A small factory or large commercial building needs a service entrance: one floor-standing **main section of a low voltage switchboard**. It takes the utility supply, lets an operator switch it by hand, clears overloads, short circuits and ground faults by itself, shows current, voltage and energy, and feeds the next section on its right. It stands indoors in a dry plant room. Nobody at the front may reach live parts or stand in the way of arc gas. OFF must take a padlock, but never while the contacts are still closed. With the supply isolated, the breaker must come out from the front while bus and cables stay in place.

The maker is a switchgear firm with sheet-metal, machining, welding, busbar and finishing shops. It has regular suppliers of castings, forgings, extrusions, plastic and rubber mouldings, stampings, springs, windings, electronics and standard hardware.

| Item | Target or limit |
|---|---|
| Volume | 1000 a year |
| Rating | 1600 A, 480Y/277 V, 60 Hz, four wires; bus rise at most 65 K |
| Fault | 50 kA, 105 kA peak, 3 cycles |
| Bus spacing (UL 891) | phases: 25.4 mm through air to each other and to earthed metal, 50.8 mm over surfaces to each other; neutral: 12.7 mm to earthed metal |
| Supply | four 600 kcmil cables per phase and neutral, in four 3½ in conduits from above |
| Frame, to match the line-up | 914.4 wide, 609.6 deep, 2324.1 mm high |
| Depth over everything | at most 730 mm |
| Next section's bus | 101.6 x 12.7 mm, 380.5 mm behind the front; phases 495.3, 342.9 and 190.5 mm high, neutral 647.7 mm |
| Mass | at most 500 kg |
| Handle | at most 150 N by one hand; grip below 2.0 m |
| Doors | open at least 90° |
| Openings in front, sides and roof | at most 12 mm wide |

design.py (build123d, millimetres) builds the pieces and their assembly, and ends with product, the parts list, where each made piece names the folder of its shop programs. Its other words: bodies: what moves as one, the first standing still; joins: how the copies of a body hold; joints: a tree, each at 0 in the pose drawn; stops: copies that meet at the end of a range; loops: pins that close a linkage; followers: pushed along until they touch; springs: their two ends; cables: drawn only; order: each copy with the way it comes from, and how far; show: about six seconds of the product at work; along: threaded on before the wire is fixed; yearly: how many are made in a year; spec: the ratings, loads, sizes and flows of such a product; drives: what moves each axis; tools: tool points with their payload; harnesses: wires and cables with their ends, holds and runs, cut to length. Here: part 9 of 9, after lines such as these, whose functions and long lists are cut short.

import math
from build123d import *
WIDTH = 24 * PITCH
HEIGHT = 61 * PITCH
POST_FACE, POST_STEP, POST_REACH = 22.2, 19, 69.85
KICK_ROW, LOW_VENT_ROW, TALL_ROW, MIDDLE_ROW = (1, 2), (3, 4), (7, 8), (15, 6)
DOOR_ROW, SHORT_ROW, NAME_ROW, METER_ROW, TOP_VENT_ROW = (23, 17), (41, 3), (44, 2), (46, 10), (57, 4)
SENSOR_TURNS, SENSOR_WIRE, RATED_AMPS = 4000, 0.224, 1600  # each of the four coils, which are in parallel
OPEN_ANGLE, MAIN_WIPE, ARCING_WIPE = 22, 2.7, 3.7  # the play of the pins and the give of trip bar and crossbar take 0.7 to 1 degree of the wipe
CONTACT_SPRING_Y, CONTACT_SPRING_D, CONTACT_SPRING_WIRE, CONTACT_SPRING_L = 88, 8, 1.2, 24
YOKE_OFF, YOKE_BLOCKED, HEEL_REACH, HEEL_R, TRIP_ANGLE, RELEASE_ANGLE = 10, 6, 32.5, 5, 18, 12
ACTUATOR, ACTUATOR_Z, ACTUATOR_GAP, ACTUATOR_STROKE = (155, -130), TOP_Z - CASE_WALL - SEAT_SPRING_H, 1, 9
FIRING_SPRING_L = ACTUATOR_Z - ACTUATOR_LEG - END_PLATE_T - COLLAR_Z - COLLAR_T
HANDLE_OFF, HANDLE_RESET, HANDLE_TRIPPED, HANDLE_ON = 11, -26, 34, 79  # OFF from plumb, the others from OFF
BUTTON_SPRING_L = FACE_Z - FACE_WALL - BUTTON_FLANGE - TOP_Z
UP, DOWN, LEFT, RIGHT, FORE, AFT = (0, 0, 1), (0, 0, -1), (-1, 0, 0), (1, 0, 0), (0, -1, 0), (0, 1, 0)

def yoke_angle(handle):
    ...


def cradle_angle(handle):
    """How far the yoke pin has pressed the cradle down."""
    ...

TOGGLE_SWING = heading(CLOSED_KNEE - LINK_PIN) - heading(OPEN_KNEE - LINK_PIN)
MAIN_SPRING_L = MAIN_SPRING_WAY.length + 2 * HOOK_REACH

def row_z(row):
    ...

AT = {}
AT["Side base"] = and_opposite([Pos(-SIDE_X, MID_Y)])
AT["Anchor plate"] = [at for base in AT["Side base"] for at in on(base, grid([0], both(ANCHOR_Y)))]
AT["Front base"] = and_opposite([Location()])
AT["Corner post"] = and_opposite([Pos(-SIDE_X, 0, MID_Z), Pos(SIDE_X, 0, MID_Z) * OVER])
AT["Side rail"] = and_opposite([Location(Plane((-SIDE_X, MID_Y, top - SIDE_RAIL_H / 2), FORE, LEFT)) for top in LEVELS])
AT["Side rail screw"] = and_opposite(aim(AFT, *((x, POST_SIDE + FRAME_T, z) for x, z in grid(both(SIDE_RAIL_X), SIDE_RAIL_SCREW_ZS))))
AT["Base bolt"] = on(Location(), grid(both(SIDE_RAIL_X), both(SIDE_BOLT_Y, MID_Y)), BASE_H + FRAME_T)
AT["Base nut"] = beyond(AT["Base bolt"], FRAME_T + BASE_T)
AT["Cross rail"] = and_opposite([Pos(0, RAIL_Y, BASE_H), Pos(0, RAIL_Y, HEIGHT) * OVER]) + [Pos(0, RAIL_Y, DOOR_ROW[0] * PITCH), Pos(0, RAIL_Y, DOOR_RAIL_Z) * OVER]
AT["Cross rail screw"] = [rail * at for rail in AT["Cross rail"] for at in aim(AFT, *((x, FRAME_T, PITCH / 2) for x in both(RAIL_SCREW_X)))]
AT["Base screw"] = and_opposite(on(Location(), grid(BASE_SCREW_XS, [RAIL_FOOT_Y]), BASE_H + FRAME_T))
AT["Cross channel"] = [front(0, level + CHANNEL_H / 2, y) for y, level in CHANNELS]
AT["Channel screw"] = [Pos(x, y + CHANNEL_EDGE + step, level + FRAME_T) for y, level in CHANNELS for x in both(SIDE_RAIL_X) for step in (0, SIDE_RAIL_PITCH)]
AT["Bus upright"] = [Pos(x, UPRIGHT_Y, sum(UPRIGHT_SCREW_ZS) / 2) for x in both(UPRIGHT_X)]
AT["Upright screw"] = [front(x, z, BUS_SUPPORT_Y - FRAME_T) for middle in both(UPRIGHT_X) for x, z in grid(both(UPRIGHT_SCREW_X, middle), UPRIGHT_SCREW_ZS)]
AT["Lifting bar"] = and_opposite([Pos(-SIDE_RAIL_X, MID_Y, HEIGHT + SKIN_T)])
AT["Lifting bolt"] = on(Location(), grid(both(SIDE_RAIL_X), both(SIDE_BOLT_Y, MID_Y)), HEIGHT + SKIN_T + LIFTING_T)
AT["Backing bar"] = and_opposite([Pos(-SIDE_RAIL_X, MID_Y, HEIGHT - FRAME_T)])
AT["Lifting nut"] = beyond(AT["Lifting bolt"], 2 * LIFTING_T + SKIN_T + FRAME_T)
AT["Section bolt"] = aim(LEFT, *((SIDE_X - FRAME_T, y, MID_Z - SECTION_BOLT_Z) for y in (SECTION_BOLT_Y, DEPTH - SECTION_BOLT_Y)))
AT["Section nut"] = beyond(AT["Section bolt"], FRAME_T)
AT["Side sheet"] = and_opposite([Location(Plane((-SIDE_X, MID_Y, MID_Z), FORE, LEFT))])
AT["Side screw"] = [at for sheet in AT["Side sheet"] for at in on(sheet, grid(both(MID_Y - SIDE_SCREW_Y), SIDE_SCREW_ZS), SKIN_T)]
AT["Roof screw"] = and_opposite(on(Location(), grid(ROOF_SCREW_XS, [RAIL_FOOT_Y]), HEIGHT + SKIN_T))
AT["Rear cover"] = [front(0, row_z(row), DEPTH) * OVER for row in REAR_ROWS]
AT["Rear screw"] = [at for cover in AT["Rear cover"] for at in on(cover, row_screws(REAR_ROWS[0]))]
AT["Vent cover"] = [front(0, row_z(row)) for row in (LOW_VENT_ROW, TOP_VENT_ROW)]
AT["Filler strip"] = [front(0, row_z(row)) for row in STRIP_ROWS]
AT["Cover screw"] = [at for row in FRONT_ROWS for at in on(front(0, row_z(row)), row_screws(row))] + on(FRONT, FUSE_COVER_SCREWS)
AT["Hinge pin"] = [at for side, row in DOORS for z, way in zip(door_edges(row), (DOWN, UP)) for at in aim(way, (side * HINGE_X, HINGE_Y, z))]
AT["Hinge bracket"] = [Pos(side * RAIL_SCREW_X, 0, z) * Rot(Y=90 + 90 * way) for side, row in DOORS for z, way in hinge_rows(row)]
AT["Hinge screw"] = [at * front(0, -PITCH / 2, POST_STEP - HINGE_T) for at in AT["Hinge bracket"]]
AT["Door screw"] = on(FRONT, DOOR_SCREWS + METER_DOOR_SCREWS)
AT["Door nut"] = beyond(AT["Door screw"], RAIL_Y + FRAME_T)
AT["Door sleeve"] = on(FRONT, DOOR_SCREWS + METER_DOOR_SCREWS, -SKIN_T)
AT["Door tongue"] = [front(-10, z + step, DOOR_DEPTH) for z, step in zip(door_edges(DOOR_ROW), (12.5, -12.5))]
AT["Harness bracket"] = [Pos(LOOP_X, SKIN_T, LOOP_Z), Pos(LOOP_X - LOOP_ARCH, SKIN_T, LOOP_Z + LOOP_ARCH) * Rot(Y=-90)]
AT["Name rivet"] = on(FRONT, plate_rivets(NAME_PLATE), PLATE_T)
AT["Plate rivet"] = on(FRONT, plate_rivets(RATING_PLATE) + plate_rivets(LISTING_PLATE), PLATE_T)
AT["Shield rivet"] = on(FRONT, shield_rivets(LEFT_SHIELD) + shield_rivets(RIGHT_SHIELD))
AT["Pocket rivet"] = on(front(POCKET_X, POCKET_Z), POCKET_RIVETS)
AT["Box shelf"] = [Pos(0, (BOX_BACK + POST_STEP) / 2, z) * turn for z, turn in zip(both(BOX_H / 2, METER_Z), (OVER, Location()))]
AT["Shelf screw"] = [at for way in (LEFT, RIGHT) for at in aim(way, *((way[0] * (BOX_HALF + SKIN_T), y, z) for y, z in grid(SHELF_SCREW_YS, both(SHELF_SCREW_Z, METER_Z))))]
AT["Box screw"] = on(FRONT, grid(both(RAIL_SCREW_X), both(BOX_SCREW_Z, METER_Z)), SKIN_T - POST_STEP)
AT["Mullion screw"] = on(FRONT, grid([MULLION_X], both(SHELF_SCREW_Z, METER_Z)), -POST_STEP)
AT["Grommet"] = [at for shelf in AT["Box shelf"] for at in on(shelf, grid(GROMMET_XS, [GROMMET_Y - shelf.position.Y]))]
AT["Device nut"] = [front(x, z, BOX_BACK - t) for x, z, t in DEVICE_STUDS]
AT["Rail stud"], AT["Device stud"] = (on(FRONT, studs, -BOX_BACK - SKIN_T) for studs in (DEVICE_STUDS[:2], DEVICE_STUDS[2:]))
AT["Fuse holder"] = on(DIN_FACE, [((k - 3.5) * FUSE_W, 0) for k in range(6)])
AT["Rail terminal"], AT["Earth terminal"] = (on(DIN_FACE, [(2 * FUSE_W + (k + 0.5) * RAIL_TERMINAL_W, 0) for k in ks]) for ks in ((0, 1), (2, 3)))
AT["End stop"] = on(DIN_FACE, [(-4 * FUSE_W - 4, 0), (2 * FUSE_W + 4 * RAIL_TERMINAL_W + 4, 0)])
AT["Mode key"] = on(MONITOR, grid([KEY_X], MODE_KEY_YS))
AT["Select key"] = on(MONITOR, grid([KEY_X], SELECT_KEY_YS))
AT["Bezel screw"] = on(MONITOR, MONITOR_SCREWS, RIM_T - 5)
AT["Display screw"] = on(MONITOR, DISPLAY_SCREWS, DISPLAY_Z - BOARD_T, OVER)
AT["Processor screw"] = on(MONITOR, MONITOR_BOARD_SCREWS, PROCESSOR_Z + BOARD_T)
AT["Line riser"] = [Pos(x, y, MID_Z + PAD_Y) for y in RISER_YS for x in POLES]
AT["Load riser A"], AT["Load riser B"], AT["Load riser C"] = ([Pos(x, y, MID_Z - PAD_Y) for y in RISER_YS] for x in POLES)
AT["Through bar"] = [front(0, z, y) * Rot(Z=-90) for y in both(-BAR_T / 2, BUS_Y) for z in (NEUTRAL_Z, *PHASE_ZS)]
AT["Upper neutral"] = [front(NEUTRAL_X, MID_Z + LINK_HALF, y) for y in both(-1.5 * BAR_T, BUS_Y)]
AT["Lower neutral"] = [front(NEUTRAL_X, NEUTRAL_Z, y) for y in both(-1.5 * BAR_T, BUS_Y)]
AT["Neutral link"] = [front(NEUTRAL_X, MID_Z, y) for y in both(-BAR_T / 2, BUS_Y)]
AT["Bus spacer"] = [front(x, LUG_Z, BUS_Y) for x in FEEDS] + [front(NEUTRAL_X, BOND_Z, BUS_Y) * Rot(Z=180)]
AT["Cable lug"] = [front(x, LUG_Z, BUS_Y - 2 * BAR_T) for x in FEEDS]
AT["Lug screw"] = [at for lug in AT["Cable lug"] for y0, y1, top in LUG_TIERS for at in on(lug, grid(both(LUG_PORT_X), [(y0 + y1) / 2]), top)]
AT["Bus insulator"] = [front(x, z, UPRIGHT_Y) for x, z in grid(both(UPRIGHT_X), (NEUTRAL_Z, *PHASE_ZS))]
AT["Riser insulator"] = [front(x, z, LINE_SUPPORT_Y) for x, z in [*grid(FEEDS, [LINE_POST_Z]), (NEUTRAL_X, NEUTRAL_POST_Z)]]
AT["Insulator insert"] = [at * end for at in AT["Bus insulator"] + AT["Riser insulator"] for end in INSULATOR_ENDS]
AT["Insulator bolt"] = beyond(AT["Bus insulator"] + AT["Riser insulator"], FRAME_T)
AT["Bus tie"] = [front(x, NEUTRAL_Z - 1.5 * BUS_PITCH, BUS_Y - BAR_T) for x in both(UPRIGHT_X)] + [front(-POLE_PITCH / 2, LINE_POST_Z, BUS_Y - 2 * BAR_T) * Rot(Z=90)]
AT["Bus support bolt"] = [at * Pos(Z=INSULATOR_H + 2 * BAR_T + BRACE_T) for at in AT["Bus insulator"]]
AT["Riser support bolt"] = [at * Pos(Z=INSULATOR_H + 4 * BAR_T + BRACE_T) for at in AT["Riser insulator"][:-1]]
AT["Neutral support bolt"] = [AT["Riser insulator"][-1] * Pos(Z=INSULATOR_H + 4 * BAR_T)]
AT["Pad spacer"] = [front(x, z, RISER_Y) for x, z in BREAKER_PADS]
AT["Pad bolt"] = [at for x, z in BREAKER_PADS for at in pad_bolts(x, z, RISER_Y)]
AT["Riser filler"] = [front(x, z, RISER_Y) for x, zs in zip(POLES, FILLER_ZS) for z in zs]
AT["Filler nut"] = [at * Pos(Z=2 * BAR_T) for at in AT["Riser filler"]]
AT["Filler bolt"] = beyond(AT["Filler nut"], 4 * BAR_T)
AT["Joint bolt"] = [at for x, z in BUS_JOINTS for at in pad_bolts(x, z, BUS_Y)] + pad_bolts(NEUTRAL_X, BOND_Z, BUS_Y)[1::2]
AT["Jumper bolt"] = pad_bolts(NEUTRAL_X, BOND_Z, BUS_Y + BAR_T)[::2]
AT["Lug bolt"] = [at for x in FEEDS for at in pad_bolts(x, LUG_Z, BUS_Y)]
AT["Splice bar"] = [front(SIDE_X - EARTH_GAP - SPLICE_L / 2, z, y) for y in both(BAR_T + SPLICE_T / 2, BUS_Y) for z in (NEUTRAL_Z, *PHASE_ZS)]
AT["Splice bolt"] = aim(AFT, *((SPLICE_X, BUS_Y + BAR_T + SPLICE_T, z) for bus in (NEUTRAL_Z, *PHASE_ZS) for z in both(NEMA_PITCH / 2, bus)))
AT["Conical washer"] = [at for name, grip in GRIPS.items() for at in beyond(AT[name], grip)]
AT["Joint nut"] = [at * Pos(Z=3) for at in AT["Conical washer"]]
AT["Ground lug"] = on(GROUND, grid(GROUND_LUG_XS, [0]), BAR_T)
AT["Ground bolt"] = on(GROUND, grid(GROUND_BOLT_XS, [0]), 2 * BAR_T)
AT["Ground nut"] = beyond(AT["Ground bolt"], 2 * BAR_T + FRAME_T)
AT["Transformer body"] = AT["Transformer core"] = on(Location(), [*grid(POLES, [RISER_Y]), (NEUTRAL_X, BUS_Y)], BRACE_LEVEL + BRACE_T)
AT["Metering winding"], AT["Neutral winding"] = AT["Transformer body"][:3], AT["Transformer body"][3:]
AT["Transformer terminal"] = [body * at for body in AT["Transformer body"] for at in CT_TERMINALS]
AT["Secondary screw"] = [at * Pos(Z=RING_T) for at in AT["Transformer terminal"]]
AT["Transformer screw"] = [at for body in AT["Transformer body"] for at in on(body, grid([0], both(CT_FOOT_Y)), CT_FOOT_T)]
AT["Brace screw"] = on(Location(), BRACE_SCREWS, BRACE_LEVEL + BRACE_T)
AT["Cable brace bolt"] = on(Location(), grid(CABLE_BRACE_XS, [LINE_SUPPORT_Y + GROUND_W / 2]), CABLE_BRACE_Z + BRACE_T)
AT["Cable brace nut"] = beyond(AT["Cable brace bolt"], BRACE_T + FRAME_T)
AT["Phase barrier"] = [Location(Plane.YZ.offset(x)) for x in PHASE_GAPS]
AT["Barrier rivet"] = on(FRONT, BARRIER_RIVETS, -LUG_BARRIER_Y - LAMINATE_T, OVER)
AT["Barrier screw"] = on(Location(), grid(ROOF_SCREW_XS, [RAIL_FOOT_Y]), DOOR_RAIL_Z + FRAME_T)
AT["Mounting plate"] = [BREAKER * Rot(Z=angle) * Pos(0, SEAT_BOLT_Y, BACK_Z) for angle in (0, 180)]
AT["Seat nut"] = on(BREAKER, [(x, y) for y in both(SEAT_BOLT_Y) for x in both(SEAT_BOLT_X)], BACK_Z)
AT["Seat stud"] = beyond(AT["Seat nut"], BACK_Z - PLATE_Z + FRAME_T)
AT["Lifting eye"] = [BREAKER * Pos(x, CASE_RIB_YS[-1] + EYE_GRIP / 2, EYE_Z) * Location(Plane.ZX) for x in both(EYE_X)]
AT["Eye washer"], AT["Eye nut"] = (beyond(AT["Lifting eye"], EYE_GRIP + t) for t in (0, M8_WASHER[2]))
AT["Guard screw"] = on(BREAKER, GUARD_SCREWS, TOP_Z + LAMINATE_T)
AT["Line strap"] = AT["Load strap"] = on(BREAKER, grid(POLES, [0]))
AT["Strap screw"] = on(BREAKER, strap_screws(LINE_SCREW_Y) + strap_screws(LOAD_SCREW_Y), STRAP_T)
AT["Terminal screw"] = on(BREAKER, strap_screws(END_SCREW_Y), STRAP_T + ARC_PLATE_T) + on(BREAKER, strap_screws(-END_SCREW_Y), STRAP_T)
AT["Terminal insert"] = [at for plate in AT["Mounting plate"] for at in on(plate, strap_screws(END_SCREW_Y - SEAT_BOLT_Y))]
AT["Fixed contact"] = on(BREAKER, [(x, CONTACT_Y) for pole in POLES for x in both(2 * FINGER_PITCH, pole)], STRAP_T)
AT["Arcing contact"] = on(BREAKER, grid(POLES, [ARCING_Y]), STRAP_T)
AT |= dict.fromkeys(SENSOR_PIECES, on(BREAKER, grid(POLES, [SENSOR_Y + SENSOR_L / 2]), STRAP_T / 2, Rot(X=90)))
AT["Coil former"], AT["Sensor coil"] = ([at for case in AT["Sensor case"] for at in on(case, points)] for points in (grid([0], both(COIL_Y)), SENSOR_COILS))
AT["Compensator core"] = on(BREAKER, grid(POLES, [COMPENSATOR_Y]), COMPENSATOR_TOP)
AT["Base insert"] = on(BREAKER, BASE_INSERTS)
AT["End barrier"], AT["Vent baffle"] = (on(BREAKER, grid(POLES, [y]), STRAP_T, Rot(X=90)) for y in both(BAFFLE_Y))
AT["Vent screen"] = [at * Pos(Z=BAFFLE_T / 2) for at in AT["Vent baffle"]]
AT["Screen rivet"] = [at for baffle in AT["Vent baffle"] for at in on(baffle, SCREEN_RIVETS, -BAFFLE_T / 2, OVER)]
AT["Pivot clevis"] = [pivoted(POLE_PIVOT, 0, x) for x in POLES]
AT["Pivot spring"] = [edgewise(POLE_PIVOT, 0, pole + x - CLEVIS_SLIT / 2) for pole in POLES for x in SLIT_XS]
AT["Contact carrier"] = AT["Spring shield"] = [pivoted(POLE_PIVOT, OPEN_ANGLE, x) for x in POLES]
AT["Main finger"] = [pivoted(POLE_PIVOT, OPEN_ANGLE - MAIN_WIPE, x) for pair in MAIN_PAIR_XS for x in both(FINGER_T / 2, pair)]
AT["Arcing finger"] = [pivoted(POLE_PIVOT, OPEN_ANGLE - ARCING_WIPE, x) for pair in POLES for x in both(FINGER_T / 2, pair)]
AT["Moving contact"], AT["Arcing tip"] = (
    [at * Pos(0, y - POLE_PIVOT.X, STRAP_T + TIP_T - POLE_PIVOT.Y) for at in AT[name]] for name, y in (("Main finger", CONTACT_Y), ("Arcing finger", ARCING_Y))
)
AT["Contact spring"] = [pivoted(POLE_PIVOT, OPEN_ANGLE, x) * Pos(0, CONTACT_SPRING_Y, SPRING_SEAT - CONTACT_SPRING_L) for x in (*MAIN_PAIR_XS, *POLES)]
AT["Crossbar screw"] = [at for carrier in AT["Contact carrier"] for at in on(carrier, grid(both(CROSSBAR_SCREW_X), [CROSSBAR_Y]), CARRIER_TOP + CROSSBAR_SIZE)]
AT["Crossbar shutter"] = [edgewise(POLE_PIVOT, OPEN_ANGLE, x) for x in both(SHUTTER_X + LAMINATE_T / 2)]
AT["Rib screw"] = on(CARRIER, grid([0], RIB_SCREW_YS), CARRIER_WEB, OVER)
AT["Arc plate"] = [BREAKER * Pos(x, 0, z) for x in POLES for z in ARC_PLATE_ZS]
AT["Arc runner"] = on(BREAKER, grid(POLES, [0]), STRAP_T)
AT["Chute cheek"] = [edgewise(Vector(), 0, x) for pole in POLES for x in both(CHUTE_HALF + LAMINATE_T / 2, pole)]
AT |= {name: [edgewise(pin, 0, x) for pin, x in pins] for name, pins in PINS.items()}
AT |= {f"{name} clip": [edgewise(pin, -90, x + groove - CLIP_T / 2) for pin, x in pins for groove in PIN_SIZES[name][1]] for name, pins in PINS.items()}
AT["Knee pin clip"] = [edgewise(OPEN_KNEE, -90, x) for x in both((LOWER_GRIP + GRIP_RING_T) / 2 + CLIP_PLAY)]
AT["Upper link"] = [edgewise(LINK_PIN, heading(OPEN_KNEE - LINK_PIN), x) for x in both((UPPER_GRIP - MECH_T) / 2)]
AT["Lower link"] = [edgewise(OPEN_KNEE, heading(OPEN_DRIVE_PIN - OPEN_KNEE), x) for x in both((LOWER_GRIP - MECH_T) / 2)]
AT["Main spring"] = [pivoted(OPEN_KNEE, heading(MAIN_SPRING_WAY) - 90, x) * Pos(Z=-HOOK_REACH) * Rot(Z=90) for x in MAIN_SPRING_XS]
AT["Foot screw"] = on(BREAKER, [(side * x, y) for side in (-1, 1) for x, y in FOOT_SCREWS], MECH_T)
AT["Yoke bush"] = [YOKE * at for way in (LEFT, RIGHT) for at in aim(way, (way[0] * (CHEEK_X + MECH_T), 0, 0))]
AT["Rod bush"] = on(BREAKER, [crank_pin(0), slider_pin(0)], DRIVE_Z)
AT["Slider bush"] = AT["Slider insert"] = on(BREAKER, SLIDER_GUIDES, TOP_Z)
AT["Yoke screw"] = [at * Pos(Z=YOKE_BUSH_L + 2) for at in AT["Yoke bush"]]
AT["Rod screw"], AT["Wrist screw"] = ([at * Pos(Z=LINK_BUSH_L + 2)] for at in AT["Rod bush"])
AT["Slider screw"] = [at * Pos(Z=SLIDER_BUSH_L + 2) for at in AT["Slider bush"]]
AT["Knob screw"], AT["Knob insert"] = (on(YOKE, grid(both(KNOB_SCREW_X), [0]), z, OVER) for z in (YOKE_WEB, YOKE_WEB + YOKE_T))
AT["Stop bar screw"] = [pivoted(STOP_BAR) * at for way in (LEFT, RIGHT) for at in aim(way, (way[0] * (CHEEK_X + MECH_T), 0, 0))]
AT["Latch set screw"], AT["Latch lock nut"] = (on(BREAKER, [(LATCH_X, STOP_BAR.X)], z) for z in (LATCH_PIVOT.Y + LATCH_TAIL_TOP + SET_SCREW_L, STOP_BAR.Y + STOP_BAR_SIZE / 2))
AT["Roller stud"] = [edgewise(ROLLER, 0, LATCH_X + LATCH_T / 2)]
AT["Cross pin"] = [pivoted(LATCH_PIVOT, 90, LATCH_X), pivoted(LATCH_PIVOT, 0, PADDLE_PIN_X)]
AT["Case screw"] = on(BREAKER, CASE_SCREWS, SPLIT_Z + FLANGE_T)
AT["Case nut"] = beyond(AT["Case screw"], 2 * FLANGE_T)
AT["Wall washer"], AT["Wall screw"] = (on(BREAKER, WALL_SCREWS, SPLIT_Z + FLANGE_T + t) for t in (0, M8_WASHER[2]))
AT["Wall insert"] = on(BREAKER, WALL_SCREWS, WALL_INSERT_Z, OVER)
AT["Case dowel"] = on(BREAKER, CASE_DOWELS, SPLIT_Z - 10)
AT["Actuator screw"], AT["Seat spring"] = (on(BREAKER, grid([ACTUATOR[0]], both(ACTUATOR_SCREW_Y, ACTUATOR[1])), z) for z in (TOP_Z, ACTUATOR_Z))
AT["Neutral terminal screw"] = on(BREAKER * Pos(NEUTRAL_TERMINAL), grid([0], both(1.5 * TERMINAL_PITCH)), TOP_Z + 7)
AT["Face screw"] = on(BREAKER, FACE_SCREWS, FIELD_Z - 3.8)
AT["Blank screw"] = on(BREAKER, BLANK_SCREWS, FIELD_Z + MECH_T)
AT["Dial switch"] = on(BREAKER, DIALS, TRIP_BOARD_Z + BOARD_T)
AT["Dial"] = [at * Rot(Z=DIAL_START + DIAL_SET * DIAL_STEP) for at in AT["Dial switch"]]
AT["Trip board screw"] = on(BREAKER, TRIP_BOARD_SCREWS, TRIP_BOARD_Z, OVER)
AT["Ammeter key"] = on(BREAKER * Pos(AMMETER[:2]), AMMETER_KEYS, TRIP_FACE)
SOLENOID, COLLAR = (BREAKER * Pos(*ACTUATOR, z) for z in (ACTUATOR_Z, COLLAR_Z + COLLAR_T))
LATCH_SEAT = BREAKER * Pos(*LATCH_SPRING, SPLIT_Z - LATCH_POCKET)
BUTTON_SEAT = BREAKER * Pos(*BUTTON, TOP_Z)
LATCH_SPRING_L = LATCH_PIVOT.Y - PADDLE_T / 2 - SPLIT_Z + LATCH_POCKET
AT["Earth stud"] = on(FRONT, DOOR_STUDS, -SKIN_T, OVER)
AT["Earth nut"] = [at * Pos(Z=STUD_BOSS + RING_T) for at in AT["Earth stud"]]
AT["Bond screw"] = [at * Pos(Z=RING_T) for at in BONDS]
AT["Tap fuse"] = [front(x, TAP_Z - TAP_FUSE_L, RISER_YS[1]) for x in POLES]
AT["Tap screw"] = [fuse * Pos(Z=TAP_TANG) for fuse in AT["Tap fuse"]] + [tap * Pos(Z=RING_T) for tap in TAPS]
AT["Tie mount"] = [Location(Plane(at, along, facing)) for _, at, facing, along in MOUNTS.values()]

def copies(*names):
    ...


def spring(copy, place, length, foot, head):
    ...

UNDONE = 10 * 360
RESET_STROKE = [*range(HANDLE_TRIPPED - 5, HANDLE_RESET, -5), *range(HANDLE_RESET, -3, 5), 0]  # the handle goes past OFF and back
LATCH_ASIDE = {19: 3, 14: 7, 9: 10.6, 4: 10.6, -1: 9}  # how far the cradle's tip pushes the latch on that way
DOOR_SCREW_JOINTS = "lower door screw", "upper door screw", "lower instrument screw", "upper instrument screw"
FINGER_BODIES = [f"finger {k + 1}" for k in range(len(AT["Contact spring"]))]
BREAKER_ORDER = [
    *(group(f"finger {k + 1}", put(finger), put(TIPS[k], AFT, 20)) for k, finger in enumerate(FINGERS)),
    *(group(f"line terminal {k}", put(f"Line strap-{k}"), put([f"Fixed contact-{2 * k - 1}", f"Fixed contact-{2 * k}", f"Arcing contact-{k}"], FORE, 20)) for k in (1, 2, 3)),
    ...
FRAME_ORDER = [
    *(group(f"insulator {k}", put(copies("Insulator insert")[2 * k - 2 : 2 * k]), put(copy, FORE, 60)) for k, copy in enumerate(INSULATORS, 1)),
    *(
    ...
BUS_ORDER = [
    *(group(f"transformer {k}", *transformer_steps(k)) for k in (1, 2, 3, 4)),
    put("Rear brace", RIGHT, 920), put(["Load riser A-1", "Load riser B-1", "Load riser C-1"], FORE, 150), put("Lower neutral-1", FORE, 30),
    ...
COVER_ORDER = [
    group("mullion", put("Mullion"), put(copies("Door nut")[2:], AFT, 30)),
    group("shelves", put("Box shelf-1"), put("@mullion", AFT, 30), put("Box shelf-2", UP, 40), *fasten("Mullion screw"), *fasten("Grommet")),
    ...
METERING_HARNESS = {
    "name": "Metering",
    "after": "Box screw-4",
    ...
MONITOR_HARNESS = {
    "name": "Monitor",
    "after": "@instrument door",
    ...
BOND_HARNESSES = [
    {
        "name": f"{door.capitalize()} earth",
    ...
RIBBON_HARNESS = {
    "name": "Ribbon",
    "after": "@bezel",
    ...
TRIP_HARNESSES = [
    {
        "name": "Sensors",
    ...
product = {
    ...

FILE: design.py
    "springs": [
        *(spring(copy, at, MAIN_SPRING_L, "toggle", "yoke") for copy, at in zip(copies("Main spring"), AT["Main spring"])),
        *(spring(copy, at, CONTACT_SPRING_L, body, "crossbar") for copy, at, body in zip(copies("Contact spring"), AT["Contact spring"], FINGER_BODIES)),
        spring("Latch spring-1", LATCH_SEAT, LATCH_SPRING_L, "frame", "trip bar"),
        spring("Button spring-1", BUTTON_SEAT, BUTTON_SPRING_L, "frame", "trip button"),
        spring("Firing spring-1", COLLAR, FIRING_SPRING_L, "trip actuator", "frame"),
    ],
    "drives": [],  # the handle and springs work the breaker; the trip coil only lets the plunger go
    "tools": [],
    # Supply, 480Y/277 V 1600 A: four cables a phase through the roof, lugs, line risers, breaker, load risers, through bus.
    # Neutral: lug, upper neutral, link, lower neutral, through bus; the jumper bonds it to ground bus and frame ahead of the link.
    # Metering, 5 A: current transformers, left grommet, shorting block, whose bar is wired to the ground bus, processor board.
    # Voltage, 277 V, fused at 0.5 A: taps on the load risers, each with its own 6 A fuse, and on the neutral, left grommet, fuse holders 1 to 3, processor board.
    # Control, 120 V, fused at 0.5 A: fuse holders 4 and 5, control transformer, fuse holder 6, rail terminals, processor board, ribbon to the display board.
    # Tripping, 24 V: pole sensors and neutral sensor charge the trip board's store, which fires the actuator with a pulse of 1 A.
    # Earth: serrated nuts bond the ground bus to the frame, serrated screws frame, skins and covers; a wire from the frame to each breaker door, and one from the box to the instrument door, in the monitor's loop round the hinge.
    # Data, RS-485, isolated: processor board, screened pair in the same loop, data terminal; the site's cable comes through the right grommets.
    "cables": [],
    "harnesses": [METERING_HARNESS, MONITOR_HARNESS, *BOND_HARNESSES, RIBBON_HARNESS, *TRIP_HARNESSES],
    "order": [*BREAKER_ORDER, *FRAME_ORDER, *BUS_ORDER, *COVER_ORDER],
    "show": [
        {"move": {"handle": HANDLE_ON}, "seconds": 1},
        {"move": {"toggle": TOGGLE_SWING, "cradle": 0}, "seconds": 0.2},
        {"move": {"trip actuator": ACTUATOR_STROKE}, "seconds": 0.4},
        {"move": {"cradle": -TRIP_ANGLE, "toggle": TOGGLE_SWING, "trip actuator": 0}, "seconds": 0.2},
        {"move": {"handle": HANDLE_TRIPPED, "cradle": -TRIP_ANGLE, "crossbar": 0}, "seconds": 0.3},
        *(
            {"move": {"handle": handle, "cradle": cradle_angle(handle), "crossbar": 0, "trip bar": LATCH_ASIDE.get(handle, 0)}, "seconds": 0.07, "steady": True}
            for handle in RESET_STROKE
        ),
        {"move": dict.fromkeys(DOOR_SCREW_JOINTS, UNDONE), "seconds": 0.5},
        {"move": {"right door": 100, "instrument door": 100}, "seconds": 1.5},
        {"move": {"left door": 100}, "seconds": 1.2},
    ],
    "spec": {
        "size": [WIDTH, None, HEIGHT],
        "grams": 373000,
        "volts": 480, "amps": RATED_AMPS, "hz": 60, "ka": 50, "watts_lost": 900, "cooling": "AN", "ip": "IP20",
        "work": [
            {"drive": "handle", "by": "arm", "out": "yoke", "travel": yoke_angle(HANDLE_RESET) - yoke_angle(HANDLE_ON)},
            {"drive": "toggle", "by": "spring", "out": "crossbar", "travel": OPEN_ANGLE},
            *({"drive": drive, "by": by, "out": "trip bar", "travel": max(LATCH_ASIDE.values())} for drive, by in (("trip button", "finger"), ("trip actuator", "spring"))),
        ],
        "flows": [{"of": "air", "bar": 0, "in": (0, POST_STEP, row_z(LOW_VENT_ROW)), "out": (0, POST_STEP, row_z(TOP_VENT_ROW))}],  # the draught that cools the bus
        "swap": {"pull": FORE, "grip": "Breaker cover-1", "release": "lower door rail, terminal and seat nuts", "live": False, "tools": True},  # bus, barriers and cables stay
        "mates": [["DIN rail-1", "DIN rail"], ["Fuse holder-1", "DIN foot"], ["Cable lug-2", "NEMA lug 4"], ["Line strap-2", "NEMA pad 4"], ["Load strap-2", "NEMA pad 4"]],
    },
}
